Small film crews need moving aerial shots that a crane can't reach. They fly with two people: a pilot, and an operator who aims the camera and watches its live picture. They need an open-frame multirotor camera drone with a three-axis gimbal that keeps the shot level and steady while the craft banks. Crews launch it from a ground stand, or by hand, and bring it back there. They work outdoors in dry weather and light wind, far from a workshop.

The maker is a small drone workshop. It has saws, a lathe, a mill, a router, printers and soldering benches. Local suppliers offer moulding, casting, carbon laminating, laser cutting, bending, forging, extrusion, circuit boards and anodising.

| Need | Target or limit |
|---|---|
| Yearly volume | 20 |
| Camera, given | 0.4 kg with lens; body 118 x 58 x 36 mm; lens 56 mm across and 22 mm long; 1/4-20 UNC tripod thread; HDMI output |
| Picture | up to 50° high; none of the craft in it with the camera level; no visible rotor shake |
| Pan | at least 270° each way |
| Roll | at least 40° each way |
| Tilt | straight down to 20° up |
| Aiming speed | at least 100°/s |
| Hover on one charge | at least 8 min, with 20% left |
| Flight supply, to suit the crews' chargers | 14.8 V |
| Take-off mass | at most 5 kg, the limit of the crews' permit |
| Width over turning propellers | at most 1.2 m |
| Launch stand, given | holds the airframe beside the rotors, with 400 mm free below |
| Field repair | a damaged rotor and its drive exchanged with hand tools, without soldering |
| Cost to build, without camera | at most 2,500 US dollars |

# The design

## What the shot asks of the craft

The camera weighs 0.4 kg, but the mount, batteries and live picture weigh far more. My mass budget is 3.8 kg. Counting piece by piece gives about 4.5 kg with cables, so I size for 4.5 kg, or 44 N. Three cases matter: hover, full thrust in a gust, and a rough catch, which I take as 3 g on everything that hangs.

The stand makes legs unnecessary. They would add mass and stand in the picture.

## Choices that shape the craft

| Choice | Taken | Alternative, and why it loses |
|---|---|---|
| Rotors | six of 254 mm | Four need 311 mm propellers for the same disc area, and one failed motor brings the craft down. Eight fit within 1.2 m, but add about 0.4 kg and two more drives to pay for. |
| Flight packs | two of 5,000 mAh | One pack saves 0.45 kg but hovers for only about 6 min. |
| Gimbal supply | its own 165 g pack | Power from the flight packs needs a slip ring or a winding cable at the pan joint. |
| Camera yoke | held on both sides | A one-sided arm puts 0.61 kg x 9.81 x 0.113 m = 0.68 N m on tilt bearings 7 mm apart, or 97 N each. |
| Plates and gimbal tubes | aluminium | Carbon laminate is about 40% lighter by volume, but the cost aim decides against it. |

## Lift and its reserve

A 10 x 4.5 inch propeller at 9,200 rpm gives about 0.104 x 1.225 x 153.3² x 0.254⁴ = 12.5 N. Six give 75 N, 1.7 times the weight. I would have liked 1.8. Multirotors are commonly given 2, which this craft misses, so stronger lift motors must bring at least 88 N, plus twice the weight they add; their added mass and current have to be worked out.

- **Torque:** full speed takes about 125 W of ideal power / 0.65 / 963 rad/s = 0.2 N m. The motor is rated at 0.16 N m and peaks at 0.22, so full throttle is for gusts only. Hover takes about 0.12 N m.
- **Current:** 0.2 N m at 850 rpm/V is 18 A. That suits 30 A speed controllers, and a distribution board sized for 120 A. At 88 N it grows to about 18 A x 88 / 75 = 21 A each, or 127 A together, so the board and the packs' two 60 A plugs must then carry more.
- **A lost motor:** with its opposite shut down too, four rotors still give 50 N against 44 N. That is enough for a descent and little more: 44 N takes 0.18 N m from each motor, over its rating, so how long they stand it has to be worked out.

Ideal hover power is about 340 W. At an overall efficiency near 0.52 that becomes 650 W. The packs hold 148 Wh, and 80% of that lasts about 11 min.

## Arms that clear the picture

Each arm is a 12 mm square aluminium tube with 0.8 mm walls. Flat sides seat the hub plates and the motor cross without saddles. At the outer hub bolt, 12.5 N x 318 mm on the drilled section (580 mm⁴) gives 41 MPa. Even tripled at the hole's edge, it swings by 62 MPa each way, under the alloy's fatigue strength of about 97 MPa. Bolts that squeeze the tube run through sleeves.

The arms rise 7°. This lifts the outer blade tips by about 517 x sin 7° = 63 mm and costs under 1% of thrust. Two laser-cut hub plates with bent petals set that angle, so no machined centre is needed.

The packs lie across the two side arms, which leaves the hub's top free for the flight controller, the radios and the antenna mast.

## Keeping rotor shake out of the camera

The gimbal hangs from a deck of two 160 mm plates, 13 mm apart, joined by sixteen hollow silicone balls, eight soft and eight firm. About 1.7 kg hangs on them, or 1 N per ball. Mixing the two grades lets us tune the deck cheaply. Four loose tethers hold the gimbal if balls pull out: a 3 g catch is 50 N, and each tie carries about 80 N.

## Three axes, balanced first

Direct-drive gimbal motors have no gear play, but little torque. Each axis therefore runs through the centre of mass of what it turns. The boom slides in its clamps, the crossbar slides on the roll plate, and slots trim the rest.

Reaching 100°/s in 0.2 s is 8.7 rad/s². With estimated masses and radii of gyration:

| Axis | Turns | Needs | Motor rated |
|---|---|---|---|
| Pan | 1.52 kg at 85 mm | 0.10 N m | 0.15 N m |
| Roll | 0.90 kg at 65 mm | 0.03 N m | 0.15 N m |
| Tilt | 0.61 kg at 45 mm | 0.01 N m | 0.10 N m |

Roll has the hardest bearing load. Yoke and camera overhang its motor with 0.61 x 9.81 x 0.159 + 0.29 x 9.81 x 0.05 = 1.1 N m. Over bearings 12 mm apart, and with half the weight added, that is about 96 N on the front one, or 290 N in a 3 g catch, against the roughly 600 N that a 6800 bearing holds at rest.

Roll ends at 46° on a sleeve below the motor. Tilt ends at 95° down and 35° up, on a dowel in a curved slot. The controller stops short of both.

## Pieces for twenty craft a year

Twenty sets don't repay moulds or dies, so the shapes come from flat sheet, straight tube and simple turning.

| Family | Material | Process |
|---|---|---|
| Arms | 6061-T6 square tube | sawn, milled to length, drilled |
| Boom, column, yoke and cradle tubes | 6063-T6 tube | sawn, faced, anodised |
| Hub plates, roll bracket | 5052-H32 sheet | laser cut, bent |
| Flat plates and cheeks | 6061-T6 sheet | laser cut; most are 1.5 mm |
| Posts, spacers, pivot housing, tilt hub | 6061-T6 bar | turned |
| Pivot stub | 303 stainless steel | turned |
| Cradle hangers | 6061-T6 | milled |
| Battery and controller trays | 2 mm phenolic laminate, lighter per area than 1.5 mm aluminium | routed |
| Sleeve carriers, controller box, saddle | PA12 | nylon powder printing |
| Distribution and gimbal boards | FR4 | etched, soldered |
| Covers of the distribution board | FR4, 0.5 mm | routed |

Motors, propellers, speed controllers, radios, packs, damper balls and tube clamps are bought. Bought clamps turn plain tube into an adjustable frame.

## Leads and power

Each pack has its own XT60 plug ahead of the deck, 32 mm from the other. Pulling both is the hard stop. The flight rail has no fuse, because a blown fuse would drop the craft. A short on it can start a fire, so the distribution board lies between two FR4 discs, 84 mm across, which part its joints from the hanger plate below and the hub plate above. Only the outlet behind the power module's 3 A fuse lies outside them. A short there would blow that fuse, stop the flight controller and drop the craft, so its lead rises through a window of the hub plates, clear of their edges. Shrink sleeves guard the board's other leads where they pass the edges of these plates.

The pan motor's base turns with the gimbal, so its leads never cross the joint. Leads to the yoke pass through the roll axis, where they only twist.

## Building it and mending it

1. Push the sleeves into the arms, fit the drives, and bolt the arms between the hub plates from below.
2. Solder the distribution board on the bench, screw it to the hanger between its two covers, then fit hanger and electronics tray.
3. Build column and yoke, fit the camera, and balance tilt, roll and pan in that order.
4. Strap on the flight packs, join the deck, hang the gimbal, fit the propellers, and plug the packs in last.

An arm comes off with two hub bolts, its power plug and its servo plug. A side arm also needs its pack unplugged, and one side arm has the status lamp's plug.

## Check against the brief

| Target | Verdict |
|---|---|
| 20 a year | met: no piece needs a mould or die |
| Camera | met: 133 mm between the hangers for a 118 mm body |
| Clear picture, level | met in hover: the lowest leads at the arm tips stand about 36° above the lens, and the picture reaches 25°; met at the 8° of lean allowed while filming: about 35° against 25° + 8° = 33°, if the leads sag by less than 15 mm, so they must be tied up; missed when the craft pitches forward by more than about 10° |
| No visible shake | to be tested |
| Pan 270° | met: 320° each way |
| Roll 40° | met: 45° |
| Tilt | met with the craft level: 90° down, 30° up; missed at 8° of nose-up lean, where straight down needs 98° and the stop stands at 95°: its slot must be longer, and the controller's 90° limit raised with it |
| 100°/s | to be tested; drives set for 120°/s |
| Hover 8 min | to be tested; 10 to 11 min estimated |
| 14.8 V | met: two four-cell packs in parallel |
| Mass 5 kg | to be weighed; about 4.5 kg estimated |
| Width 1.2 m | met: about 1,015 mm |
| Stand, 400 mm | met: about 355 mm from the arm tip's underside to the lowest point at full roll |
| Field repair | met: bolts and plugs only |
| Launch by hand | not shown: blades pass within 255 mm of the craft's middle, and the model has no grip clear of them; one must be added |
| Light wind | to be tested: 8° of lean leaves 44 N x tan 8° = 6 N against it |
| 2,500 dollars | not costed; aluminium plates, six drives and bought clamps serve it, but parts and work must be priced |

**Weak spots.** The craft comes out about 0.7 kg over my own budget, partly through its aluminium plates, which costs thrust reserve and flight time. With a 50° picture, leads and arms can enter the top of the frame beyond about 10° of upward tilt from the airframe, so in fast forward flight too. While filming, the flight controller holds the craft's lean to 8°, because the lens rises as it tilts and at 10° the leads already touch the picture's edge; this costs speed, and the buyer must say whether the shots allow it. The unfused flight rail relies on careful insulation and varnish. Its covers and sleeves make a short less likely, but one can still start a fire. That stays open until suitable fuses are found.

**To do next.** Four things must be settled before the release.

1. The lift drives, with the board and plugs that feed them. The model that follows doesn't have this change yet.
2. The lean: ask the buyer, as a no would change the arms.
3. Fuses: work out one for each arm's lead, which would cost one rotor at most, and one for each pack.
4. The hand grip, the tilt slot and limit, the ties for the motor leads, and the cost.

design.py (build123d, millimetres) builds the pieces and their assembly, and ends with product, the parts list, where each made piece names the folder of its shop programs. Its other words: bodies: what moves as one, the first standing still; joins: how the copies of a body hold; joints: a tree, each at 0 in the pose drawn; stops: copies that meet at the end of a range; cables: drawn only; order: each copy with the way it comes from, and how far; show: about six seconds of the product at work; stands: false if it is held, hung or bolted down; yearly: how many are made in a year; spec: the ratings, loads, sizes and flows of such a product; drives: what moves each axis; tools: tool points with their payload; balances: it walks, flies, swims or balances. Part 1 of 3:

FILE: design.py
"""Open-frame camera hexacopter: six raised arms, a ball-damped deck and a pan, roll and tilt gimbal. The nose points to -y."""

import math
from collections import defaultdict, namedtuple

from build123d import *


# ---------------------------------------------------------------- sizes

# Stock and holes
PLATE = 1.5  # aluminium sheet
LAMINATE = 2
TUBE_WALL, TUBE_EDGE = 0.8, 0.2
M3, M25 = 3, 2.5
M3_CLEAR, M25_CLEAR = 3.4, 2.9
M25_COUNTERBORE, M25_COUNTERBORE_DEPTH = 5, 2.7
EDGE = 0.3  # chamfer of turned ends
PILOT_PLAY = 0.04  # off the diameter of a locating pilot
RING_PLAY = 0.02  # the rings of the pivot bearing slide on and are bonded, so it keeps its own clearance
DOWEL_PRESS = 0.02
SPACER_D = 6
SHORT_SPACER, SHORT_POST, LONG_POST = 8, 12, 25

# Arms; x runs along an arm from the middle of the hub
ARM_ANGLES = range(0, 360, 60)
BATTERY_ARMS, REAR_ARMS = (0, 180), (60, 120)
DIHEDRAL = 7
ARM, ARM_ROOT, MOTOR_X, ARM_TIP = 12, 40, 390, 420
ARM_BOLTS = (49, 72)
ARM_ACCESS = 6.5
SLEEVE_L = ARM - 2 * TUBE_WALL - 0.2
CARRIER_T, CARRIER_HEAD, CARRIER_NOSE, CARRIER_PLAY = 3, 2, 6, 0.2
CROSS_T, CROSS_W, CROSS_REACH, CROSS_HUB, CROSS_BORE, CROSS_SINK = 3, 10, 23, 26, 8, 6.8
ESC_X, ESC_Z, ESC = 212, -2, (56, 9, 24)
BULLET_D, BULLET_L, BULLET_PITCH = 4, 16, 7.5
XT60_W, XT60_T, XT60_SOCKET, XT60_PLUG, XT60_PITCH = 15.5, 8, 16, 8, 7.2  # XT60 plug
ARM_SOCKET_X, ARM_SOCKET_Z = 116, -2.2
TAPE_T, TAPE_W, ESC_TAPE_W, TAPE_ROOM = 0.3, 15, 26, 3.6
TAPES, REAR_TAPES = (147, 278, 346), (147, 280, 318, 352)

# Rotors
Motor = namedtuple("Motor", "can rim_d rim_h foot_d foot_h core_d core_z core_h coil teeth poles crown bearing mount face face_d shaft_out shaft_bore vents")
# Crown: the bell's outline from the ceiling up, as (radius, height). Stators, magnets and bearings
LIFT = Motor(can=35, rim_d=31, rim_h=6, foot_d=28, foot_h=6, core_d=28, core_z=11, core_h=14, coil=3, teeth=12, poles=14,
             crown=[(17.5, 30), (17.5, 31), (10.5, 35)], bearing=(5, 11, 5),
             mount=[(9.5, 0), (0, 12.5), (-9.5, 0), (0, -12.5)], face=(6.5, 3, 0), face_d=M25, shaft_out=0, shaft_bore=0, vents=3)
# The large gimbal motor's bell runs in two 6800 bearings, 12 mm apart
GIMBAL = Motor(can=50, rim_d=50, rim_h=5, foot_d=42, foot_h=6, core_d=43, core_z=8.5, core_h=8, coil=2, teeth=18, poles=24,
               crown=[(25, 19), (25, 23), (24, 24)], bearing=(10, 19, 5),
               mount=[(x, y) for x in (-10.5, 10.5) for y in (-10.5, 10.5)], face=(12, 4, 45), face_d=M3, shaft_out=0, shaft_bore=7, vents=0)
TILT = Motor(can=40, rim_d=40, rim_h=3, foot_d=32, foot_h=5, core_d=33, core_z=6.5, core_h=4, coil=1, teeth=12, poles=14,
             crown=[(20, 12.2), (20, 13.5), (19, 14.5), (12, 14.5), (12, 17), (16, 17), (16, 20), (15, 20.5)], bearing=(6, 10, 3),
             mount=[(x, y) for x in (-9, 9) for y in (-9, 9)], face=None, face_d=0, shaft_out=35, shaft_bore=0, vents=0)
AIR_GAP, MAGNET_T, BEARING_INSET, SHAFT_FLAT = 0.5, 2, 1.5, 0.5
BASE_VENT, BELL_VENT = (10, 7), (14, 8, 2.5)  # a window's depth and width; radius, number and size of the holes in the tilt motor's end
ENCODER_D, ENCODER_H = 19.8, 1.5
ADAPTER_D, ADAPTER_H, STUD_D, STUD_L, PILOT_D, PILOT_H = 20, 6, 5, 22, 8, 1.5
PROP_D, PROP_PITCH, PROP_HUB_D, PROP_HUB_H, PROP_ROOT_ANGLE = 254, 114, 20, 9, 28
BLADE = [(7, 10, 4), (18, 14, 3.5), (32, 22, 2.8), (50, 27, 2.4), (70, 26, 2), (92, 21, 1.6), (112, 14, 1.2), (122, 9, 1), (PROP_D / 2, 4, 0.7)]  # radius, chord, thickness
PROP_POSE = {0: -20, 60: -60, 120: 55, 180: -5, 240: -80, 300: 45}

# Hub and hanger
HUB_R, HUB_KNEE, HUB_NECK, HUB_WINDOW_R, HUB_SLIT, HUB_BORE = 79, 37, 24, 70, 3, 20
BEND_K = 0.38
HUB_POSTS = [(x, y) for x in (-20, 20) for y in (-22, 22)]
GROMMET_BORE, GROMMET_D, GROMMET_LIP = 15, 24, 2
DECK_POSTS = [(x, y) for x in (-35, 35) for y in (-35, 35)]
HANGER, HANGER_WINDOW, HANGER_TONGUE, TONGUE_WINDOW = 80, 32, (-14, 87), (30, 24)  # tongue: its left edge and its reach
PDB, PDB_T, PDB_CORNER, PDB_POST_HOLE, PDB_SPACER = 78, 2, 8, 8, 5  # the distribution board
COVER_D, COVER_T, COVER_SPACER = 84, 0.5, 6  # its insulating covers; the leads leave under the upper one
LEAD_SLEEVE = 0.25  # wall of the shrink sleeves on its leads
BOARD_T, BOARD_HOLE = 1.6, 3.2
PDB_HOLES = [(21.6, 0), (0, 21.6), (-21.6, 0), (0, -21.6)]  # 30.5 mm board pattern
PDB_PAD_R, PDB_PAD_SPREAD, PDB_INLET_Y, PDB_INLETS, PDB_INLET_PITCH, PDB_AUX = 34, 6, -32, (-15, 15), 10, (-30, 31)
PDB_INLET_HOLE, PDB_OUTLET_HOLE = 4, 1.8  # plated, for 12 and 16 AWG leads
MAIN_PLUG_X, MAIN_PLUG_Y = (-4, 28), XT60_SOCKET - HANGER_TONGUE[1]  # a finger's width apart, ahead of the deck and of the arms' bolts

# Flight electronics on the tray
TRAY, TRAY_CORNER, TRAY_WAYS, TRAY_WAY, TRAY_SLOT = (120, 94), 18, [(-47, 29), (47, -29)], 9, 10
FC, FC_X, FC_PAD, FC_PAD_GRID = (50, 36, 16), 8, (8, 8, 4), (38, 20)
SERVO_PLUG, SERVO_PITCH, DATA_PLUG, SOCKET_DEPTH = (8, 2.5, 14), 4, (8, 4, 7), 5
FC_PORTS = {"power": ((-1, 0), 6), "antenna": ((-1, 0), -9), "radio": ((0, 1), 18), "receiver": ((0, -1), -18), "lamp": ((0, -1), 18)}  # face, place along it
FC_PORT_Z, SEAM = 5, 0.4
RECEIVER, RECEIVER_AT = (36, 20, 12), (10, -36)
AERIAL_FOOT, AERIAL_ROD = (14, 12, 7), (78, 2, -36)
POWER_MODULE, POWER_MODULE_AT = (22, 30, 9), (-44, 6)
RADIO, RADIO_AT, RADIO_ROD = (18, 34, 10), (47, 2), (48, -36, 48)
LAMP, LAMP_X = (30, 9, 22), 172
MAST_AT, MAST_D, MAST_L, MAST_SOCKET, MAST_SOCKET_D = (-35, -29), 4, 70, 6, 4.1
FOOT_D, FOOT_H, FOOT_FLANGE, BOSS_D = 16, 15, 2, 8
SEAT_D, SEAT_H, SEAT_FLANGE = 30, 8, 2
GPS_D, GPS_H = 46, 9

# Flight batteries
BATTERY, BATTERY_X, BATTERY_EDGE, SLEEVE_T = (50, 146, 33), 119, 6, 0.5
BATTERY_TRAY, BATTERY_BOLTS, BATTERY_PAD, BATTERY_STRAP_Y = (40, 130), (-12, 12), (36, 126, 4), 42
STRAP_W, STRAP_T = 18, 0.8
BALANCE_PLUG, BALANCE_AT = (13, 4, 8), {0: (43, 80, 14), 180: (-6, 80, 12)}  # JST XH; outward, ahead and up from the middle of each pack's tray

# Damper deck
DECK, DECK_CORNER, DECK_GAP = 160, 10, 13
BALL_D, BALL_NECK, BALL_FLANGE, BALL_LIP, BALL_WALL = 19, 9, 15, 2, 1.5
BALL_ROW = 70
YELLOW_BALLS = [(x, y) for x in (-BALL_ROW, -50, 50, BALL_ROW) for y in (-BALL_ROW, BALL_ROW)]
BLUE_BALLS = [p for a in (-30, 30) for b in (-BALL_ROW, BALL_ROW) for p in ((a, b), (b, a))]
TETHER_HOLE, TETHER_W, TETHER_T, TETHER_HEAD, TETHER_SLACK = 4, 2.5, 1, 4.5, 6
DECK_WINDOW, DECK_WINDOW_AT = 28, 41  # the screws that hang the deck come out through these
CAGE_R, CAGE_W, CAGE_HUB, CAP_T, UPPER_BORE, UPPER_LOBE, LOWER_BORE = 32, 12, 34, 3, 82, (116, 36), 54

Clamp = namedtuple("Clamp", "bore width height pitch hole")
BIG, SMALL = Clamp(20, 32, 24, 26, 3.2), Clamp(12, 22, 16, 17, 2.7)  # multirotor tube clamps
CLAMP_T, CLAMP_GAP, CLAMP_CORNER = 6, 0.2, 1  # tightened to 0.5 N m (M3) and 0.3 N m (M2.5): 100 MPa in the tube's wall at most
PAN_POSE, ROLL_POSE, TILT_POSE = 7, 2.5, 8
AXIS_Z, BOOM_Z, TILT_Y = 68, 200, -73
BOOM_X, BOOM_SLOT = 7, 3  # the boom is set to the right and forward, until the pan axis meets the gimbal's centre of mass
ROLL_X, ROLL_CLOCK, ROLL_PLATE_T = -10, 45, 3  # the roll axis runs beside the column, through the yoke's centre of mass
BOOM_FRONT, COLUMN_Y, COLUMN_FOOT, COLUMN_BOLT_Z = -64, 62, 33, 185
PAN_CLAMP_Y, BOOM_CLAMP_Y, COLUMN_CLAMPS, ROLL_CLAMPS = 29, 13.5, (111, 177), (-30, 28)  # the boom slides 10 mm and more each way in the pan clamps
COLUMN_PLATE_W, COLUMN_WINDOW, PLATE_MARGIN, PLATE_CORNER = 36, (24, 114, 171), 4.5, 3  # window: its width, bottom and top
BRACKET_T, BRACKET_W, BRACKET_KNEE, BRACKET_SHELF = 2, 34, 34, 32
STOP_SLEEVE, STOP_LUG = 28, 27  # the roll stop
BOX, BOX_X, BOX_Y, BOX_WALL, BOX_CORNER, BOX_STANDOFF, BOX_BOSS, BOX_BOSS_D = (58, 76, 26), 3, -6, 1.5, 3, 3, 11, 7
BOX_WINDOW, BOX_WINDOW_AT, LID_GAP = (58, 14), (-6, 13), 0.5  # the gap lets the lid's posts clamp the board
BOARD_PITCH, BOARD, BOARD_SHIFT = 45, (52, 68), -7  # 45 mm board pattern
BOARD_INLET = (22, 3.6, 1.3)  # x, pitch and hole of the supply leads
BOARD_PORTS = {"video": (-1, -37), "receiver": (-1, -30.25), "pan": (-1, -13), "pan encoder": (-1, -4.5), "roll encoder": (-1, 2.5), "roll": (-1, 11),
               "usb": (1, -33), "tilt": (1, -12), "sensor": (1, 0), "battery": (1, 11)}  # side, y
BOARD_BUTTON, BOARD_LAMP, LID_HOLE = (9, 22.5), (-9, 22.5), 5
GIMBAL_RECEIVER, GIMBAL_RECEIVER_Y, GIMBAL_BATTERY, TRANSMITTER, TRANSMITTER_Z = (30, 50, 16), -8, (34, 24, 104), (30, 10, 56), 126
SADDLE_T, SADDLE_RIB, SADDLE_PLAY, SADDLE_PAD = 1.5, 2, 0.4, 2
COLUMN_STRAPS, COLUMN_STRAP_W, TRANSMITTER_TIES = (122, 161), 12, (117, 147)
GIMBAL_PLUG_Z, GIMBAL_BALANCE_AT = 138, (-27, 58, 172)
CLOVER_Z, CLOVER_AT, CLOVER_LOBE = 130, (-59, 26, 155), 7  # the tip is measured from the column's axis
YOKE_LEFT, YOKE_RIGHT, YOKE_HUB_X, CROSSBAR_OVER = -104, 69, 30, 9
CORNER_ACROSS, CORNER_ALONG = (-4, 16), (17, 44)
CHEEK_CLAMPS, CHEEK_R, MOTOR_CHEEK_R, CHEEK_PLAY = (26, 46), 14, 17, 0.2
TILT_PLUG, TILT_PLUG_AT = (6, 8, 14), (36, -36)
HOUSING_D, HOUSING_L, HOUSING_BORE, HOUSING_ROOM, HOUSING_WALL, HOUSING_SCREWS = 24, 34, 11, 18, 10, (9.5, 3, 60)
HOUSING_GROOVES, GROOVE_W, GROOVE_DEPTH, HOUSING_THREAD = (12, 17, 28), 2, 1.5, 7
PIVOT_BEARING = (6, 13, 5)  # bearing 686
STUB_D, STUB_FLANGE, STUB_SHOULDER, STUB_PILOT = 19, 3, 8, 4
HUB_D, HUB_L, HUB_SCREW_R, HUB_SET_Z = 20, 14, 6.5, 9
DOWEL_D, DOWEL_L, DOWEL_R, DOWEL_PLAY = 3, 20, 7, 0.4  # the tilt stop
SHAFT_D = TILT.bearing[0]
SHAFT_BORE = SHAFT_D + 0.02  # reamed for the motor's ground shaft
HANGER_L, HANGER_LEAN, HANGER_THREAD, CRADLE_LEFT, CRADLE_RIGHT = 29.5, 15, 7, -89, 56  # 133 mm between the hangers takes a body of 128 mm too
HANGER_TOP, HANGER_TRIM, HANGER_SLOT, HANGER_EYE = 10, 4, 3, (9, -14.5)  # slots trim the cradle's height each way
CRADLE_CLAMPS, CRADLE_Y, TRIPOD_TRIM = (-72, 26), 6, 2  # the cradle tube lies aft of the camera's middle
CAMERA, CAMERA_X, CAMERA_CORNER, CAMERA_PAD = (118, 32, 58), -21, 8, 2
GRIP_W, GRIP_RISE, LENS_X, LENS_D, LENS_L, GLASS_D = 38, 4, 4, 56, 22, 14
LENS_MOUNT, LENS_RIBS, CAMERA_SCREW = (38, 41, 4), 48, (4, 6.5)  # bayonet: throat, lugs and depth; a screw's head and its place from the corner
CAMERA_PLUG, CAMERA_PLUG_AT = (24, 11, 8), (4, 15)  # angled micro HDMI plug
TRIPOD_D, TRIPOD_PITCH, TRIPOD_Y, TRIPOD_L, TRIPOD_HEAD, TRIPOD_CLEAR = 6.35, 1.27, -7, 8, (11, 3), 6.6  # 1/4-20 UNC tripod screw
CONVERTER, CONVERTER_AT, CONVERTER_PAD, CONVERTER_STRAPS, CONVERTER_STRAP_W = (56, 60, 22), (-35, 6), 3, (-17, 17), 16
HDMI_PLUG, HDMI_Y, VIDEO_PLUG, SOUND_Y = (36, 18, 9), 3, (9, 8), 20  # the HDMI plug lies aft of the way to the tripod screw
SENSOR, SENSOR_AT = (16, 15, 3), (10, 10)
HANK_Y, HANK_TOP, HANK_H, HDMI_D = (-28, -31.2, -34.4), -3.5, 17, 3  # the spare HDMI lead, under the camera's base

# Drives: rated and peak N m, degrees a second
LIFT_DRIVE = (0.16, 0.22, 9200 * 6)  # at 14.5 A and 20 A; 9,200 rpm with its propeller on 14.8 V, and 12,580 without
GIMBAL_DRIVE, TILT_DRIVE = (0.15, 0.23, 120), (0.1, 0.15, 120)  # peak: 11.1 V across 12 ohms
# From straight ahead and level. Roll and tilt end on stops; the controller keeps to 45 degrees of roll, and to 90 down and 30 up
PAN_RANGE, ROLL_RANGE, TILT_RANGE = (-320, 320), (-46, 46), (-95, 35)

# Worked out from the above
SLOPE = math.radians(DIHEDRAL)
PAN_MOTOR_Z = BOOM_Z + BIG.height / 2 + PLATE
CAP_Z = PAN_MOTOR_Z + GIMBAL.crown[-1][1]
LOWER_DECK_Z = CAP_Z - SHORT_POST - PLATE
UPPER_DECK_Z = LOWER_DECK_Z + PLATE + DECK_GAP
HANGER_Z = UPPER_DECK_Z + PLATE + SHORT_POST
PDB_Z = HANGER_Z + PLATE + COVER_T + PDB_SPACER
COVER_Z = PDB_Z + PDB_T + COVER_SPACER
LOWER_HUB_Z = HANGER_Z + PLATE + LONG_POST
UPPER_HUB_Z = LOWER_HUB_Z + PLATE + ARM
HUB_Z = UPPER_HUB_Z - ARM / 2 - HUB_KNEE * math.tan(SLOPE)
TRAY_Z = UPPER_HUB_Z + PLATE + SHORT_SPACER
TRAY_TOP = TRAY_Z + LAMINATE
MAST_TOP = FOOT_H - 2 * MAST_SOCKET + MAST_L + SEAT_H
BOX_POST_Z = PAN_MOTOR_Z - PLATE - LONG_POST
LID_Z = BOX_POST_Z - BOX_STANDOFF - BOX[2]
BOARD_Z = BOX[2] - BOX_WALL - BOX_BOSS  # above the lid's underside
CROSS_BOLTS = (COLUMN_BOLT_Z, BOOM_Z)
BRACKET_Y = COLUMN_Y + BIG.height / 2
SHELF_Z = AXIS_Z + BRACKET_KNEE + 2 * BRACKET_T
PACK_FACE = COLUMN_PLATE_W / 2 + SADDLE_T + SADDLE_PAD  # aft of the column's axis
ROLL_STOP_AT = (BIG.pitch / 2, ROLL_CLAMPS[0])  # on the bracket, at a screw of its lower clamp
ROLL_PLATE_Y = BRACKET_Y + BRACKET_T + GIMBAL.crown[-1][1]
CROSSBAR_Y = ROLL_PLATE_Y + ROLL_PLATE_T + SMALL.height / 2
CHEEK_OUT = SMALL.height / 2 + PLATE
SEAT_Y, CRADLE_Z = HANGER_L * math.sin(math.radians(HANGER_LEAN)) - CRADLE_Y, -HANGER_L * math.cos(math.radians(HANGER_LEAN))
CAMERA_Z = CRADLE_Z + CHEEK_OUT + CAMERA_PAD
CONVERTER_TOP = CRADLE_Z - CHEEK_OUT - CONVERTER_PAD
STUB_REACH = CRADLE_LEFT - YOKE_LEFT - CHEEK_OUT
DOWEL_Z = YOKE_RIGHT + CHEEK_OUT + 1 - DOWEL_L - CRADLE_RIGHT  # in the hub; its tip stands 1 mm out of the cheek
STUB_L = STUB_REACH + PIVOT_BEARING[2] + 1
BOOM_L = COLUMN_Y + BOOM_CLAMP_Y + CLAMP_T / 2 - BOOM_FRONT
COLUMN_L = BOOM_Z - BIG.bore / 2 - 0.5 - COLUMN_FOOT
CROSSBAR_L = YOKE_RIGHT - YOKE_LEFT + 2 * CROSSBAR_OVER
SIDE_TUBE_END = CROSSBAR_Y - SMALL.width / 2  # stops on the crossbar's clamp
SIDE_TUBE_L = SIDE_TUBE_END - TILT_Y - CHEEK_CLAMPS[0] + CLAMP_T / 2  # ends flush with its cheek's clamp
CRADLE_TUBE_L = CRADLE_RIGHT - CRADLE_LEFT
BOARD_HOLES = [(x, y) for x in (-BOARD_PITCH / 2, BOARD_PITCH / 2) for y in (-BOARD_PITCH / 2, BOARD_PITCH / 2)]
BOX_POSTS = [(x + BOX_X, y) for x, y in BOARD_HOLES]
CAGE_POSTS = [(CAGE_R, 0), (0, CAGE_R), (-CAGE_R, 0), (0, -CAGE_R)]
ON_FLOOR = (Align.CENTER, Align.CENTER, Align.MIN)
HANGING = (Align.CENTER, Align.CENTER, Align.MAX)


# ---------------------------------------------------------------- helpers

def polar(radius, angle):
    return radius * math.cos(math.radians(angle)), radius * math.sin(math.radians(angle))


def bolt_circle(radius, count, start=0):
    return [polar(radius, start + k * 360 / count) for k in range(count)]


def roll_motor_screws():
    """On the bracket, whose x runs to the left; the pattern is turned so that the heads clear the column."""
    return [(x - ROLL_X, y) for x, y in bolt_circle(math.hypot(*GIMBAL.mount[0]), 4, 45 + ROLL_CLOCK)]


def clamp_holes(clamp, places, across="x"):
    """The two screw holes of each clamp along a tube."""
    pairs = [(side * clamp.pitch / 2, at) for at in places for side in (-1, 1)]
    return pairs if across == "x" else [(b, a) for a, b in pairs]


def outline(*corners):
    """A polygon of (x, y) or (x, y, corner radius)."""
    with BuildSketch() as sketch:
        Polygon(*[c[:2] for c in corners], align=None)
        for x, y, radius in (c for c in corners if len(c) == 3):
            fillet(sketch.vertices().sort_by_distance((x, y, 0))[0], radius)
    return sketch.sketch


def drill(places, diameter):
    """Through holes in the sketch that is being drawn."""
    with Locations(*places):
        Circle(diameter / 2, mode=Mode.SUBTRACT)


def turned(profile):
    """A solid of revolution about z from (radius, z) corners."""
    with BuildPart() as part:
        with BuildSketch(Plane.XZ):
            Polygon(*profile, align=None)
        revolve(axis=Axis.Z)
    return part.part


def tube(diameter, bore, length):
    with BuildPart() as part:
        with BuildSketch():
            Circle(diameter / 2)
            Circle(bore / 2, mode=Mode.SUBTRACT)
        extrude(amount=length)
    return part.part


def case(size, corner=2, edge=0.8):
    """The closed case of a bought unit, standing on z = 0."""
    with BuildPart() as part:
        with BuildSketch():
            RectangleRounded(size[0], size[1], corner)
        extrude(amount=size[2])
        if edge:
            fillet(part.edges().group_by(Axis.Z)[-1], edge)
    return part.part


def band(corners, width, thickness):
    """Tape or webbing drawn tight round an outline, about z."""
    inside = outline(*corners)
    with BuildPart() as part:
        with BuildSketch():
            add(inside)
            offset(amount=thickness, kind=Kind.ARC)
            add(inside, mode=Mode.SUBTRACT)
        extrude(amount=width / 2, both=True)
    return part.part


# ---------------------------------------------------------------- made: airframe

def arm_bolts(battery):
    """Where bolts pass right through an arm; a sleeve on each keeps the tube from being crushed."""
    return [*ARM_BOLTS, *(BATTERY_X + x for x in BATTERY_BOLTS if battery)]


def arm_holes(battery, top):
    """(x, diameter) of the holes in an arm's top or bottom wall; the motor cross's bolts go in through the bottom one."""
    tip = M3_CLEAR if top else ARM_ACCESS
    return [(x, M3_CLEAR) for x in arm_bolts(battery)] + [(MOTOR_X - CROSS_REACH, tip), (MOTOR_X, ARM_ACCESS), (MOTOR_X + CROSS_REACH, tip)]


def arm_tube(battery):
    """The outer edges of its ends and holes are broken."""
    with BuildPart() as arm:
        with BuildSketch(Plane.YZ.offset(ARM_ROOT)):
            Rectangle(ARM, ARM)
            Rectangle(ARM - 2 * TUBE_WALL, ARM - 2 * TUBE_WALL, mode=Mode.SUBTRACT)
        extrude(amount=ARM_TIP - ARM_ROOT)
        # The edges inside the tube are scraped by hand, and drawn sharp
        chamfer([edge for end in arm.faces().filter_by(Plane.YZ) for edge in end.outer_wire().edges()], TUBE_EDGE)
        for top, wall in ((True, Plane.XY), (False, -Plane.XY)):
            for x, diameter in arm_holes(battery, top):
                with Locations(wall.offset(ARM / 2)), Locations((x, 0)):
                    CounterSinkHole(diameter / 2, diameter / 2 + TUBE_EDGE, depth=ARM / 2, counter_sink_angle=90)
    return arm.part


def make_arm():
    return arm_tube(battery=False)


def make_battery_arm():
    return arm_tube(battery=True)


def spacer(length, bore):
    with BuildPart() as part:
        Cylinder(SPACER_D / 2, length, align=ON_FLOOR)
        chamfer(part.edges().filter_by(GeomType.CIRCLE), EDGE)
        with Locations((0, 0, length)):
            Hole(bore / 2)
    return part.part


def make_arm_sleeve():
    return spacer(SLEEVE_L, M3_CLEAR)


def sleeve_carrier(battery):
    """Holds an arm's sleeves. Its head stops on the root of the tube, which puts each sleeve under its hole."""
    half, tip = (ARM - CARRIER_PLAY) / 2 - TUBE_WALL - 0.1, arm_bolts(battery)[-1] + CARRIER_NOSE
    side = [(ARM_ROOT - CARRIER_HEAD, ARM / 2), (ARM_ROOT, ARM / 2), (ARM_ROOT, half), (tip - 2, half), (tip, half - 1)]
    with BuildPart() as carrier:
        with BuildSketch():
            Polygon(*[(x, -y) for x, y in side], *reversed(side), align=None)
            drill([(x, 0) for x in arm_bolts(battery)], SPACER_D + CARRIER_PLAY)
        extrude(amount=CARRIER_T / 2, both=True)
    return carrier.part


def make_short_carrier():
    return sleeve_carrier(battery=False)


def make_long_carrier():
    return sleeve_carrier(battery=True)


def make_stop_sleeve():
    return spacer(STOP_SLEEVE, M3_CLEAR)


def make_short_spacer():
    return spacer(SHORT_SPACER, M3_CLEAR)


def make_hub_spacer():
    return spacer(ARM, M3_CLEAR)


def make_short_post():
    return spacer(SHORT_POST, M3)


def make_long_post():
    return spacer(LONG_POST, M3)


def hub_bend(upper):
    """A hub plate's bends: where they start, their allowance, and what turns a place along the arm into one on the blank."""
    level = ARM / 2 if upper else -ARM / 2 - PLATE
    half = math.tan(SLOPE / 2)
    start = HUB_KNEE - (level + 2 * PLATE) * half
    allowance = SLOPE * PLATE * (1 + BEND_K)
    return start, allowance, start + allowance - HUB_KNEE / math.cos(SLOPE) - (level + 2 * PLATE) * half


def hub_blank(upper):
    """A round plate, slit into six petals, with a cable window between each two."""
    shift = hub_bend(upper)[2]
    with BuildSketch() as windows:
        Circle(HUB_WINDOW_R)
        with PolarLocations(0, 3):
            Rectangle(2 * HUB_R, HUB_NECK, mode=Mode.SUBTRACT)
        fillet(windows.vertices(), PLATE_CORNER)
    with BuildSketch() as blank:
        Circle(HUB_R)
        with PolarLocations(HUB_WINDOW_R + 2, 6, 30):
            Rectangle(3 * (HUB_R - HUB_WINDOW_R), HUB_SLIT, mode=Mode.SUBTRACT)
        add(windows.sketch, mode=Mode.SUBTRACT)
        fillet([v for v in blank.vertices() if Vector(v).length > HUB_R - 0.1 and abs(v.Y) > 1], PLATE_CORNER)
        drill([p for x in ARM_BOLTS for p in bolt_circle(x + shift, 6)] + HUB_POSTS, M3_CLEAR)
        drill([(0, 0)], HUB_BORE)
    return blank.sketch


def hub_plate(upper):
    start, allowance, _ = hub_bend(upper)
    blank, root = hub_blank(upper), start + allowance
    hinge = Axis((start, 0, 2 * PLATE), (0, -1, 0))
    with BuildSketch() as middle:
        add(blank)
        RegularPolygon(start, 6, major_radius=False, rotation=30, mode=Mode.INTERSECT)
    with BuildSketch() as leaf:
        add(blank)
        Polygon((root, -root * math.tan(math.pi / 6)), polar(2 * HUB_R, -30), polar(2 * HUB_R, 30), (root, root * math.tan(math.pi / 6)), align=None, mode=Mode.INTERSECT)
    with BuildPart() as petal:
        with BuildSketch(Plane.YZ.offset(start)):
            Rectangle(HUB_NECK, PLATE, align=(Align.CENTER, Align.MIN))
        revolve(axis=hinge, revolution_arc=DIHEDRAL)
        extrude((Pos(-allowance, 0) * leaf.sketch).rotate(hinge, DIHEDRAL), amount=PLATE, dir=(-math.sin(SLOPE), 0, math.cos(SLOPE)))
    with BuildPart() as plate:
        extrude(middle.sketch, amount=PLATE, dir=(0, 0, 1))
        with PolarLocations(0, 6):
            add(petal.part)
    return plate.part


def make_lower_hub_plate():
    return hub_plate(upper=False)


def make_upper_hub_plate():
    return hub_plate(upper=True)


def make_motor_cross():
    """Motor face: four M3 at 19 and 25 mm, sunk from below."""
    with BuildPart() as cross:
        with BuildSketch() as sketch:
            Circle(CROSS_HUB / 2)
            with PolarLocations(0, 2, 0, 180):
                SlotCenterToCenter(2 * CROSS_REACH, CROSS_W)
            fillet([v for v in sketch.vertices() if Vector(v).length < CROSS_HUB / 2 + 0.1 and abs(v.X * v.Y) > 1], PLATE_CORNER)
            drill(bolt_circle(CROSS_REACH, 4), M3_CLEAR)
            drill([(0, 0)], CROSS_BORE)
        extrude(amount=CROSS_T)
        with Locations(*[Location((x, y, 0), (180, 0, 0)) for x, y in LIFT.mount]):
            CounterSinkHole(M3_CLEAR / 2, CROSS_SINK / 2, counter_sink_angle=90)
    return cross.part


def make_battery_tray():
    width, length = BATTERY_TRAY
    with BuildPart() as tray:
        with BuildSketch():
            RectangleRounded(width, length, 2 * PLATE_CORNER)
            drill([(x, 0) for x in BATTERY_BOLTS], M3_CLEAR)
            with Locations((0, -length / 4), (0, length / 4)):
                SlotOverall(length / 3, width / 3, rotation=90, mode=Mode.SUBTRACT)
        extrude(amount=LAMINATE)
    return tray.part


def make_controller_tray():
    with BuildPart() as tray:
        with BuildSketch():
            RectangleRounded(*TRAY, TRAY_CORNER)
            drill(HUB_POSTS + [MAST_AT], M3_CLEAR)
            drill(TRAY_WAYS, TRAY_WAY)
            with Locations((0, TRAY[1] / 2 - TRAY_SLOT - 2)):
                SlotOverall(TRAY[0] / 2, TRAY_SLOT, mode=Mode.SUBTRACT)
            drill([(0, 0)], HUB_BORE)
        extrude(amount=LAMINATE)
    return tray.part


def make_mast_foot():
    with BuildPart() as foot:
        Cylinder(FOOT_D / 2, FOOT_FLANGE, align=ON_FLOOR)
        Cylinder(BOSS_D / 2, FOOT_H, align=ON_FLOOR)
        with Locations((0, 0, FOOT_H)):
            Hole(MAST_SOCKET_D / 2, MAST_SOCKET)
            Hole(M3 / 2)
        chamfer(foot.edges().group_by(Axis.Z)[-1], EDGE)
    return foot.part


def make_mast():
    with BuildPart() as mast:
        Cylinder(MAST_D / 2, MAST_L, align=ON_FLOOR)
    return mast.part


def make_antenna_seat():
    """Drawn with its boss up."""
    with BuildPart() as seat:
        Cylinder(SEAT_D / 2, SEAT_FLANGE, align=ON_FLOOR)
        Cylinder(BOSS_D / 2, SEAT_H, align=ON_FLOOR)
        with Locations((0, 0, SEAT_H)):
            Hole(MAST_SOCKET_D / 2, MAST_SOCKET)
        chamfer(seat.edges().group_by(Axis.Z)[-1], EDGE)
    return seat.part


def make_hanger_plate():
    """The tongue carries the two battery sockets."""
    half, (left, reach), r = HANGER / 2, HANGER_TONGUE, PLATE_CORNER
    with BuildPart() as plate:
        with BuildSketch():
            add(outline((-half, -half, r), (left, -half, r), (left, -reach, r), (half, -reach, r), (half, half, r), (-half, half, r)))
            drill(HUB_POSTS + DECK_POSTS + PDB_HOLES, M3_CLEAR)
            drill([(0, 0)], HANGER_WINDOW)
            with Locations(((left + half) / 2, (MAIN_PLUG_Y - half) / 2)):
                RectangleRounded(*TONGUE_WINDOW, 2 * r, mode=Mode.SUBTRACT)
        extrude(amount=PLATE)
    return plate.part


def distribution_leads():
    """The plus and minus holes of each pack's leads, and of each speed controller's. Where two pairs are neighbours, like poles face each other."""
    inlets = [[(x + side * PDB_INLET_PITCH / 2, PDB_INLET_Y) for side in (1, -1)] for x in PDB_INLETS]
    return inlets, [[polar(PDB_PAD_R, angle + 30 + side * PDB_PAD_SPREAD) for side in (-1, 1)] for angle in ARM_ANGLES]


def make_distribution_board():
    inlets, outlets = distribution_leads()
    with BuildPart() as board:
        with BuildSketch():
            RectangleRounded(PDB, PDB, PDB_CORNER)
            drill(PDB_HOLES, BOARD_HOLE)
            drill(HUB_POSTS, PDB_POST_HOLE)
            drill(sum(inlets, []), PDB_INLET_HOLE)
            drill(sum(outlets, []), PDB_OUTLET_HOLE)
        extrude(amount=PDB_T)
    return board.part


def make_board_cover():
    """One lies under the distribution board and one over it, to keep its joints from the metal plates."""
    with BuildPart() as cover:
        with BuildSketch():
            Circle(COVER_D / 2)
            drill(PDB_HOLES, M3_CLEAR)
            drill(HUB_POSTS, PDB_POST_HOLE)
        extrude(amount=COVER_T)
    return cover.part


def damper_blank(bore, screws, tether_hole):
    with BuildSketch() as blank:
        RectangleRounded(DECK, DECK, DECK_CORNER)
        drill(YELLOW_BALLS + BLUE_BALLS, BALL_NECK)
        drill(bolt_circle(BALL_ROW, 4), tether_hole)
        drill(screws, M3_CLEAR)
        drill([(0, 0)], bore)
    return blank.sketch


def make_upper_damper_plate():
    """The tethers and the pan cap's arms pass it with room to sway."""
    with BuildPart() as plate:
        with BuildSketch():
            add(damper_blank(UPPER_BORE, DECK_POSTS, BALL_NECK))
            with PolarLocations(0, 2, 0, 180):
                RectangleRounded(*UPPER_LOBE, DECK_CORNER, mode=Mode.SUBTRACT)
        extrude(amount=PLATE)
    return plate.part


def make_lower_damper_plate():
    with BuildPart() as plate:
        with BuildSketch():
            add(damper_blank(LOWER_BORE, CAGE_POSTS, TETHER_HOLE))
            with GridLocations(2 * DECK_WINDOW_AT, 2 * DECK_WINDOW_AT, 2, 2):
                Circle(DECK_WINDOW / 2, mode=Mode.SUBTRACT)
        extrude(amount=PLATE)
    return plate.part


def make_pan_cap():
    with BuildPart() as cap:
        with BuildSketch() as sketch:
            Circle(CAGE_HUB / 2)
            with PolarLocations(0, 2, 0, 180):
                SlotCenterToCenter(2 * CAGE_R, CAGE_W)
            fillet([v for v in sketch.vertices() if Vector(v).length < CAGE_HUB / 2 + 0.1 and abs(v.X * v.Y) > 1], 2 * PLATE_CORNER)
            drill(CAGE_POSTS + bolt_circle(*GIMBAL.face), M3_CLEAR)
            drill([(0, 0)], CROSS_BORE)
        extrude(amount=CAP_T)
    return cap.part


# ---------------------------------------------------------------- made: gimbal

def gimbal_tube(diameter, length):
    """Open at both ends, with the edges broken."""
    with BuildPart() as part:
        add(tube(diameter, diameter - 2 * TUBE_WALL, length))
        chamfer(part.edges().filter_by(GeomType.CIRCLE), TUBE_EDGE)
    return part.part


def pinned_tube(length, bolt_at):
    """A cross bolt keeps it from sliding or turning in the knee's clamps."""
    with BuildPart() as part:
        add(gimbal_tube(BIG.bore, length))
        with Locations((0, 0, bolt_at)):
            Cylinder(M3_CLEAR / 2, 2 * BIG.bore, rotation=(0, 90, 0), mode=Mode.SUBTRACT)
    return part.part


def make_boom():
    return pinned_tube(BOOM_L, COLUMN_Y - BOOM_FRONT)


def make_column():
    return pinned_tube(COLUMN_L, COLUMN_BOLT_Z - COLUMN_FOOT)


def make_crossbar():
    return gimbal_tube(SMALL.bore, CROSSBAR_L)


def make_side_tube():
    return gimbal_tube(SMALL.bore, SIDE_TUBE_L)


def make_cradle_tube():
    return gimbal_tube(SMALL.bore, CRADLE_TUBE_L)


def make_pan_plate():
    """Carries the pan motor above, and the boom and the controller's posts below. The clamps' slots trim the balance sideways."""
    with BuildPart() as plate:
        with BuildSketch():
            with Locations((BOX_X, 0)):
                RectangleRounded(BOARD_PITCH + 2 * PLATE_MARGIN, 2 * (PAN_CLAMP_Y + PLATE_MARGIN), PLATE_CORNER)
            drill(GIMBAL.mount + BOX_POSTS, M3_CLEAR)
            with Locations(*[(x + BOOM_X, y) for x, y in clamp_holes(BIG, (-PAN_CLAMP_Y, PAN_CLAMP_Y))]):
                SlotCenterToCenter(2 * BOOM_SLOT, M3_CLEAR, mode=Mode.SUBTRACT)
            drill([(0, 0)], HUB_BORE)
        extrude(amount=PLATE)
    return plate.part


def make_column_plate():
    """Origin where the axes of boom and column meet; x runs aft and y up. The pack's straps and the transmitter's ties pass through the window."""
    top, foot = BIG.pitch / 2 + PLATE_MARGIN, COLUMN_CLAMPS[0] - BOOM_Z - PLATE_MARGIN
    width, sill, lintel = COLUMN_WINDOW
    with BuildPart() as plate:
        with BuildSketch():
            with Locations((0, (top + foot) / 2)):
                RectangleRounded(COLUMN_PLATE_W, top - foot, PLATE_CORNER)
            drill(clamp_holes(BIG, (-BOOM_CLAMP_Y, BOOM_CLAMP_Y), "y") + clamp_holes(BIG, [z - BOOM_Z for z in COLUMN_CLAMPS]) + [(0, z - BOOM_Z) for z in CROSS_BOLTS], M3_CLEAR)
            with Locations((0, (sill + lintel) / 2 - BOOM_Z)):
                RectangleRounded(width, lintel - sill, 2, mode=Mode.SUBTRACT)
        extrude(amount=PLATE)
    return plate.part


def make_pack_saddle():
    """A flat back for the gimbal battery. It lies on the edges of the column plates, at y = 0, with two ribs between them."""
    width, _, height = GIMBAL_BATTERY
    _, sill, lintel = COLUMN_WINDOW
    with BuildPart() as saddle:
        Box(width, SADDLE_T, height, align=(Align.CENTER, Align.MIN, Align.MIN))
        fillet(saddle.edges().filter_by(Axis.Y), PLATE_CORNER)
        with Locations((0, 0, sill + 1 - SHELF_Z)), GridLocations(BIG.height - SADDLE_PLAY - SADDLE_RIB, 0, 2, 1):
            Box(SADDLE_RIB, SADDLE_RIB, lintel - sill, align=(Align.CENTER, Align.MAX, Align.MIN))
        chamfer(saddle.edges().filter_by(Axis.Z).group_by(Axis.Y)[0], EDGE)
    return saddle.part


def bracket_face(top):
    """The roll bracket's upright, from its foot to the height top above the roll axis."""
    foot, half = ROLL_CLAMPS[0] - PLATE_MARGIN, BRACKET_W / 2
    with BuildSketch() as sketch:
        add(outline((-half, foot, PLATE_CORNER), (half, foot, PLATE_CORNER), (half, top), (-half, top)))
        with Locations((-ROLL_X, 0)):
            Circle(GIMBAL.can / 2)
        drill(roll_motor_screws() + clamp_holes(BIG, ROLL_CLAMPS), M3_CLEAR)
        drill([(-ROLL_X, 0)], HUB_BORE)
    return sketch.sketch


def make_roll_bracket():
    """Carries the roll motor; its top is bent aft as a shelf for the gimbal battery."""
    with BuildPart() as bracket:
        extrude(bracket_face(BRACKET_KNEE), amount=BRACKET_T, dir=(0, 0, 1))
        revolve(bracket.faces().sort_by(Axis.Y)[-1], Axis((0, BRACKET_KNEE, 2 * BRACKET_T), (1, 0, 0)), 90)
        extrude(bracket.faces().filter_by(Plane.XY).sort_by(Axis.Z)[-1], amount=BRACKET_SHELF - 2 * BRACKET_T, dir=(0, 0, 1))
        fillet(bracket.edges().filter_by(Axis.Y).group_by(Axis.Z)[-1], PLATE_CORNER)
    return bracket.part


def make_controller_box():
    """Open below, with a window in each side for the plugs and the USB port; z = 0 is the lid's underside."""
    width, length, height = BOX
    holes = [(x, y - BOX_Y) for x, y in BOARD_HOLES]
    with BuildPart() as box:
        with BuildSketch(Plane.XY.offset(BOX_WALL + LID_GAP)):
            RectangleRounded(width, length, BOX_CORNER)
        extrude(amount=height - BOX_WALL - LID_GAP)
        with BuildSketch(Plane.XY.offset(BOX_WALL)):
            RectangleRounded(width - 2 * BOX_WALL, length - 2 * BOX_WALL, BOX_CORNER - BOX_WALL)
        extrude(amount=height - 2 * BOX_WALL, mode=Mode.SUBTRACT)
        with Locations(*[(x, y, BOARD_Z) for x, y in holes]):
            Cylinder(BOX_BOSS_D / 2, BOX_BOSS + BOX_WALL + BOX_STANDOFF, align=ON_FLOOR)
            Cylinder(M3_CLEAR / 2, height, align=ON_FLOOR, mode=Mode.SUBTRACT)
        with BuildSketch(Plane.YZ):
            with Locations(BOX_WINDOW_AT):
                RectangleRounded(*BOX_WINDOW, BOX_WALL)
        extrude(amount=width, both=True, mode=Mode.SUBTRACT)
    return box.part


def make_controller_lid():
    """Its four posts hold the board against the box; two ribs locate it. The mode button stands out of one hole, and the lamp shows through the other."""
    width, length, _ = BOX
    with BuildPart() as lid:
        with BuildSketch():
            RectangleRounded(width, length, BOX_CORNER)
        extrude(amount=BOX_WALL)
        chamfer(lid.edges().group_by(Axis.Z)[0], 0.8)
        with Locations((0, 0, BOX_WALL)), GridLocations(0, length - 3 * BOX_WALL - 0.6, 1, 2):
            Box(width - 3 * BOX_WALL, BOX_WALL, BOX_WALL, align=ON_FLOOR)
        with Locations(*[(x, y - BOX_Y) for x, y in BOARD_HOLES]):
            Cylinder(BOX_BOSS_D / 2, BOARD_Z - BOARD_T, align=ON_FLOOR)
            Cylinder(M3_CLEAR / 2, BOARD_Z, align=ON_FLOOR, mode=Mode.SUBTRACT)
        with Locations(*[(x, y - BOX_Y) for x, y in (BOARD_BUTTON, BOARD_LAMP)]):
            Cylinder(LID_HOLE / 2, BOX_WALL, align=ON_FLOOR, mode=Mode.SUBTRACT)
    return lid.part


def gimbal_board_leads():
    """The plus and minus holes of the supply leads. The board hangs face down, so its sides are swapped."""
    (side, y), (x, pitch, _) = BOARD_PORTS["battery"], BOARD_INLET
    return [(-side * x, y + k * pitch / 2) for k in (1, -1)]


def make_gimbal_board():
    with BuildPart() as board:
        with BuildSketch():
            with Locations((0, BOARD_SHIFT)):
                RectangleRounded(*BOARD, PLATE_CORNER)
            drill(BOARD_HOLES, BOARD_HOLE)
            drill(gimbal_board_leads(), BOARD_INLET[2])
        extrude(amount=BOARD_T)
    return board.part


def make_roll_plate():
    """Its lower edge meets the stop sleeve at each end of the travel."""
    post = Vector(ROLL_STOP_AT) + Vector(ROLL_X, 0)
    depth = post.length * math.cos(math.radians(ROLL_RANGE[1])) - SPACER_D / 2
    with BuildPart() as plate:
        with BuildSketch():
            RectangleRounded(2 * (YOKE_HUB_X + PLATE_MARGIN), SMALL.width + 2, PLATE_CORNER)
            RectangleRounded(2 * STOP_LUG, depth, PLATE_CORNER, rotation=math.degrees(math.atan2(post.X, -post.Y)), align=(Align.CENTER, Align.MAX))
            Circle(CAGE_HUB / 2)
            drill(bolt_circle(*GIMBAL.face), M3_CLEAR)
            drill(clamp_holes(SMALL, (-YOKE_HUB_X, YOKE_HUB_X), "y"), M25_CLEAR)
            drill([(0, 0)], CROSS_BORE)
        extrude(amount=ROLL_PLATE_T)
    return plate.part


def make_corner_plate():
    """Origin where the axes of crossbar (x) and side tube (y) meet."""
    half, r = SMALL.width / 2 + 1, PLATE_CORNER
    across, along = CORNER_ACROSS[1] + PLATE_MARGIN, CORNER_ALONG[1] + PLATE_MARGIN
    with BuildPart() as plate:
        with BuildSketch():
            add(outline((-half, -half, r), (across, -half, r), (across, half, r), (half, across, r), (half, along, r), (-half, along, r)))
            drill(clamp_holes(SMALL, CORNER_ACROSS, "y") + clamp_holes(SMALL, CORNER_ALONG), M25_CLEAR)
            with Locations((0, sum(CORNER_ALONG) / 2)):
                RectangleRounded(SMALL.pitch - 2, SMALL.pitch + 2, r, mode=Mode.SUBTRACT)
        extrude(amount=PLATE)
    return plate.part


def cheek_outline(radius):
    """Origin on the tilt axis; x runs aft along the side tube."""
    half, tail = SMALL.width / 2 + 1, CHEEK_CLAMPS[1] + PLATE_MARGIN
    with BuildSketch() as sketch:
        add(outline((0, -half), (tail, -half, PLATE_CORNER), (tail, half, PLATE_CORNER), (0, half)))
        Circle(radius)
        drill(clamp_holes(SMALL, CHEEK_CLAMPS, "y"), M25_CLEAR)
    return sketch.sketch


def make_pivot_cheek():
    """The bearing stands out of its housing and locates it in this plate."""
    with BuildPart() as plate:
        with BuildSketch():
            add(cheek_outline(CHEEK_R))
            drill([(0, 0)], PIVOT_BEARING[1] + CHEEK_PLAY)
            drill(bolt_circle(*HOUSING_SCREWS), M25_CLEAR)
        extrude(amount=PLATE)
    return plate.part


def make_motor_cheek():
    """Its tab carries the motor's plug. The ends of its curved slot stop the hub's dowel."""
    x, foot = TILT_PLUG_AT
    inset = math.degrees(DOWEL_PLAY / 2 / DOWEL_R)
    nose_down, nose_up = (HANGER_LEAN - 90 - end for end in TILT_RANGE)
    with BuildPart() as plate:
        with BuildSketch():
            add(cheek_outline(MOTOR_CHEEK_R))
            add(outline((x - 6, 0), (x - 6, foot, PLATE_CORNER), (x + 6, foot, PLATE_CORNER), (x + 6, 0)))
            drill([(0, 0)], SHAFT_D + 1)
            drill(TILT.mount, M3_CLEAR)
            with BuildLine(mode=Mode.PRIVATE):
                sweep_arc = CenterArc((0, 0), DOWEL_R, nose_up + inset, nose_down - nose_up - 2 * inset)
            SlotArc(sweep_arc, DOWEL_D + DOWEL_PLAY, mode=Mode.SUBTRACT)
        extrude(amount=PLATE)
    return plate.part


def make_pivot_housing():
    """z = 0 is the face on the cheek. The bearing is bonded in its seat."""
    _, seat, width = PIVOT_BEARING
    with BuildPart() as housing:
        Cylinder(HOUSING_D / 2, HOUSING_L, align=ON_FLOOR)
        with Locations((0, 0, HOUSING_L)):
            CounterBoreHole(HOUSING_BORE / 2, HOUSING_ROOM / 2, HOUSING_L - HOUSING_WALL)
        Cylinder((seat + RING_PLAY) / 2, width - PLATE, align=ON_FLOOR, mode=Mode.SUBTRACT)
        chamfer(housing.edges().group_by(Axis.Z)[0] + housing.edges().group_by(Axis.Z)[-1], EDGE)
        for z in HOUSING_GROOVES:
            with BuildSketch(Plane.XY.offset(z)):
                Circle(HOUSING_D)
                Circle(HOUSING_D / 2 - GROOVE_DEPTH, mode=Mode.SUBTRACT)
            extrude(amount=GROOVE_W, mode=Mode.SUBTRACT)
        with Locations(*bolt_circle(*HOUSING_SCREWS)):
            Cylinder(M25 / 2, HOUSING_THREAD, align=ON_FLOOR, mode=Mode.SUBTRACT)
    return housing.part


def make_pivot_stub():
    """z = 0 is the face on the hanger; the journal slides into the bearing and is bonded there."""
    with BuildPart() as stub:
        Cylinder(STUB_D / 2, STUB_FLANGE, align=ON_FLOOR)
        Cylinder(STUB_SHOULDER / 2, STUB_REACH, align=ON_FLOOR)
        Cylinder((PIVOT_BEARING[0] - RING_PLAY) / 2, STUB_L, align=ON_FLOOR)
        Cylinder((SHAFT_D - PILOT_PLAY) / 2, STUB_PILOT, align=HANGING)
        chamfer(stub.edges().group_by(Axis.Z)[0] + stub.edges().group_by(Axis.Z)[-1], EDGE)
        with Locations(*[(x, y, STUB_FLANGE) for x, y in bolt_circle(HUB_SCREW_R, 2)]):
            Hole(M25 / 2, STUB_FLANGE)
    return stub.part


def make_tilt_hub():
    """z = 0 is the face on the hanger; an M3 set screw bears on the shaft's flat, and the stop dowel is pressed in opposite."""
    with BuildPart() as hub:
        Cylinder(HUB_D / 2, HUB_L, align=ON_FLOOR)
        with Locations((0, 0, HUB_L)):
            Hole(SHAFT_BORE / 2)
        chamfer(hub.edges().filter_by(GeomType.CIRCLE), EDGE)
        with Locations(*[(x, y, HUB_L) for x, y in bolt_circle(HUB_SCREW_R, 2)]):
            Hole(M25 / 2)
        with Locations((0, -DOWEL_R, HUB_L)):
            Hole((DOWEL_D - DOWEL_PRESS) / 2)
        with Locations(Location((0, HUB_D / 2, HUB_SET_Z), (-90, 0, 0))):
            Hole(M3 / 2, HUB_D / 2)
    return hub.part


def make_cradle_hanger():
    """Origin on the tilt axis, z inboard. It slides on its pilot to trim the cradle's height; its foot is half a tube clamp, tapped M2.5."""
    half, foot, (eye, eye_y) = SMALL.width / 2, -HANGER_L + CLAMP_GAP / 2, HANGER_EYE
    with BuildPart() as hanger:
        with BuildSketch():
            add(outline((-half, foot), (half, foot), (half, HANGER_TOP, M25_COUNTERBORE), (-half, HANGER_TOP, M25_COUNTERBORE)))
            drill([(0, -HANGER_L)], SMALL.bore)
            drill([(0, eye_y)], eye)
            SlotCenterToCenter(2 * HANGER_TRIM, SHAFT_BORE, rotation=90, mode=Mode.SUBTRACT)
            with Locations(*bolt_circle(HUB_SCREW_R, 2)):
                SlotCenterToCenter(2 * HANGER_TRIM, HANGER_SLOT, rotation=90, mode=Mode.SUBTRACT)
        extrude(amount=CLAMP_T)
        with BuildSketch(Plane.XY.offset(CLAMP_T)):
            with Locations(*bolt_circle(HUB_SCREW_R, 2)):
                SlotCenterToCenter(2 * HANGER_TRIM, M25_COUNTERBORE, rotation=90)
        extrude(amount=-M25_COUNTERBORE_DEPTH, mode=Mode.SUBTRACT)
        with Locations(*[Location((x, foot, CLAMP_T / 2), (90, 0, 0)) for x, _ in clamp_holes(SMALL, [0])]):
            Hole(M25 / 2, HANGER_THREAD)
    return hanger.part


CRADLE_HOLES = [(x, y + CRADLE_Y) for x, y in clamp_holes(SMALL, CRADLE_CLAMPS, "y")]


def camera_seat(thickness, screw_holes):
    """Origin in the plane of the column, under the middle of the camera's depth."""
    with BuildPart() as plate:
        with BuildSketch():
            with Locations((CAMERA_X, 2)):
                RectangleRounded(CAMERA[0] - 4, CAMERA[1] + 4, PLATE_CORNER)
            drill(CRADLE_HOLES, screw_holes)
            with Locations((LENS_X, TRIPOD_Y)):
                SlotCenterToCenter(2 * TRIPOD_TRIM, TRIPOD_CLEAR, rotation=90, mode=Mode.SUBTRACT)
            with Locations((CONVERTER_AT[0], 2)):
                SlotOverall(CONVERTER[0], CAMERA[1] / 2, mode=Mode.SUBTRACT)
        extrude(amount=thickness)
    return plate.part


def make_camera_plate():
    return camera_seat(PLATE, M25_CLEAR)


def make_camera_pad():
    return camera_seat(CAMERA_PAD, M25_COUNTERBORE + 0.5)

def make_converter_shelf():
    (x, y), (width, length, _), r = CONVERTER_AT, CONVERTER, PLATE_CORNER
    left, right = CRADLE_CLAMPS[0] - PLATE_MARGIN, CRADLE_CLAMPS[1] + PLATE_MARGIN
    with BuildPart() as shelf:
        with BuildSketch():
            add(outline((left, TRIPOD_Y - 9, r), (right, TRIPOD_Y - 9, r), (right, CRADLE_Y + 13, r), (left, CRADLE_Y + 13, r)))
            with Locations((x, y)):
                RectangleRounded(width, length, r)
                RectangleRounded(width - 20, length - 20, 2 * r, mode=Mode.SUBTRACT)
            drill(CRADLE_HOLES, M25_CLEAR)
            drill([(LENS_X, TRIPOD_Y)], TRIPOD_HEAD[0] + 1)
        extrude(amount=PLATE)
    return shelf.part


# ---------------------------------------------------------------- bought: motors and propellers

def boss_top(motor):
    return motor.core_z + motor.core_h + motor.coil


def bearing_heights(motor):
    return BEARING_INSET, boss_top(motor) - motor.bearing[2]


def make_motor_base(motor):
    bore, seat, width = motor.bearing
    with BuildPart() as base:
        Cylinder(motor.rim_d / 2, motor.rim_h, align=ON_FLOOR)
        chamfer(base.edges().group_by(Axis.Z)[0], 0.8)
        Cylinder(motor.foot_d / 2, motor.foot_h, align=ON_FLOOR)
        Cylinder(seat / 2 + 1, boss_top(motor), align=ON_FLOOR)
        with Locations((0, 0, boss_top(motor))):
            CounterBoreHole(seat / 2 - 0.5, seat / 2, width)
        Cylinder(seat / 2, BEARING_INSET + width, align=ON_FLOOR, mode=Mode.SUBTRACT)
        with Locations(*motor.mount):
            Cylinder(M3 / 2, motor.foot_h, align=ON_FLOOR, mode=Mode.SUBTRACT)
        if motor.vents:  # the leads leave in the fourth quarter
            with Locations((0, 0, BEARING_INSET)), PolarLocations(motor.rim_d / 2, motor.vents, 45, 90 * motor.vents):
                Box(*BASE_VENT, motor.rim_h, align=ON_FLOOR, mode=Mode.SUBTRACT)
    return base.part


def make_motor_encoder():
    """The sensor's cap under the base, which it centres in its plate; it reads a ring magnet in the shaft's end."""
    with BuildPart() as cap:
        Cylinder(ENCODER_D / 2, ENCODER_H, align=HANGING)
        chamfer(cap.edges().group_by(Axis.Z)[0], EDGE)
    return cap.part


def tooth(motor):
    """Inner radius, length and width of the wound part of a stator tooth."""
    inner = motor.core_d * 0.29
    return inner, motor.core_d / 2 - 1 - inner, inner * math.tan(math.pi / motor.teeth)


def make_motor_core(motor):
    inner, length, width = tooth(motor)
    with BuildPart() as core:
        with BuildSketch(Plane.XY.offset(motor.core_z)):
            Circle(motor.core_d / 2)
            Circle(motor.core_d / 2 - 0.8, mode=Mode.SUBTRACT)
            with PolarLocations(motor.core_d / 2, motor.teeth, 180 / motor.teeth):
                Rectangle(3, 1.5, mode=Mode.SUBTRACT)
            with PolarLocations(motor.core_d / 4, motor.teeth):
                Rectangle(motor.core_d / 2 - 0.8, width)
            Circle(inner - 0.1)
            Circle(motor.bearing[1] / 2 + 1, mode=Mode.SUBTRACT)
        extrude(amount=motor.core_h)
    return core.part


def make_motor_winding(motor):
    """A coil on each tooth, and the ring of wire that links them."""
    inner, length, width = tooth(motor)
    with BuildPart() as coil:
        with BuildSketch(Plane.YZ.offset(inner)):
            with Locations((0, motor.core_z + motor.core_h / 2)):
                RectangleRounded(1.9 * width, motor.core_h + 2 * motor.coil, 0.9)
                Rectangle(width, motor.core_h, mode=Mode.SUBTRACT)
        extrude(amount=length - 0.2)
    with BuildPart() as winding:
        with PolarLocations(0, motor.teeth):
            add(coil.part)
        with BuildSketch(Plane.XY.offset(motor.core_z - 0.7)):
            Circle(inner + 1.5)
            Circle(inner + 0.5, mode=Mode.SUBTRACT)
        extrude(amount=0.5)
    return winding.part


def make_motor_bell(motor):
    """Can, magnets, shaft and circlip."""
    shaft, skirt, ceiling, top = motor.bearing[0] / 2, motor.rim_h + 0.5, motor.crown[0][1], motor.crown[-1][1]
    gap = motor.core_d / 2 + AIR_GAP
    ring, end = gap + MAGNET_T, -motor.shaft_out or 0.2
    with BuildPart() as magnets:
        with BuildSketch(Plane.XY.offset(motor.core_z)):
            Circle(ring)
            Circle(gap, mode=Mode.SUBTRACT)
            with PolarLocations(gap, motor.poles):
                Rectangle(3 * MAGNET_T, 1.2, mode=Mode.SUBTRACT)
        extrude(amount=motor.core_h)
    with BuildPart() as bell:
        add(turned([(0, end), (shaft, end), (shaft, 0.8), (shaft + 0.8, 0.8), (shaft + 0.8, BEARING_INSET), (shaft, BEARING_INSET),
                    (shaft, boss_top(motor)), (shaft + 0.8, boss_top(motor)), (shaft + 0.8, ceiling), (ring, ceiling), (ring, skirt),
                    (motor.can / 2, skirt), *motor.crown[1:], (0, top)]))
        add(magnets.part)
        if motor.face:
            with Locations((0, 0, top)):
                Hole(PILOT_D / 2, PILOT_H + 0.3)
                if motor.shaft_bore:
                    Hole(motor.shaft_bore / 2)
                with Locations(*bolt_circle(*motor.face)):
                    Hole(motor.face_d / 2, top - ceiling)
                with PolarLocations(ring - 3.3, 6 if motor.face[1] == 3 else 8, 30):
                    Hole(2.5, top - ceiling)
        if motor.shaft_out:
            with Locations((0, shaft - SHAFT_FLAT, end)):
                Box(2 * shaft, shaft, HUB_L + CLAMP_T, align=(Align.CENTER, Align.MIN, Align.MIN), mode=Mode.SUBTRACT)
            with Locations((0, 0, top)), PolarLocations(*BELL_VENT[:2]):
                Hole(BELL_VENT[2] / 2, top - ceiling)
    return bell.part


def make_inner_ring(bearing):
    bore, outside, width = bearing
    return tube(bore + 0.31 * (outside - bore), bore, width)


def make_outer_ring(bearing):
    bore, outside, width = bearing
    return tube(outside, bore + 0.31 * (outside - bore) + 0.1, width)


def make_propeller_adapter():
    """The stud is M5; the pilot centres it in the bell."""
    top = ADAPTER_H + STUD_L
    with BuildPart() as adapter:
        Cylinder(ADAPTER_D / 2, ADAPTER_H, align=ON_FLOOR)
        chamfer(adapter.edges().filter_by(GeomType.CIRCLE), EDGE)
        Cylinder(STUD_D / 2, top, align=ON_FLOOR)
        chamfer(adapter.edges().group_by(Axis.Z)[-1], 2 * EDGE)
        Cylinder((PILOT_D - PILOT_PLAY) / 2, PILOT_H, align=HANGING)
        chamfer(adapter.edges().group_by(Axis.Z)[0], EDGE)
        with Locations(*[(x, y, ADAPTER_H) for x, y in bolt_circle(*LIFT.face)]):
            CounterBoreHole(M25_CLEAR / 2, M25_COUNTERBORE / 2, M25_COUNTERBORE_DEPTH, depth=ADAPTER_H)
    return adapter.part


def blade_section(radius, chord, thickness):
    """A cambered section at its pitch angle; the leading edge is toward +y."""
    angle = min(math.degrees(math.atan(PROP_PITCH / (2 * math.pi * radius))), PROP_ROOT_ANGLE)
    plane = Plane(origin=(radius, 0, PROP_HUB_H / 2), x_dir=(0, *polar(1, angle)), z_dir=(1, 0, 0))
    points = [(chord / 2 * math.cos(t), thickness / 2 * math.sin(t) * (1 + 0.35 * math.cos(t)) + 0.03 * chord * (math.sin(t) ** 2 - 0.5))
              for t in (k * math.pi / 6 for k in range(12))]
    with BuildSketch(plane) as section:
        with BuildLine():
            Spline(*points, periodic=True)
        make_face()
    return section.sketch
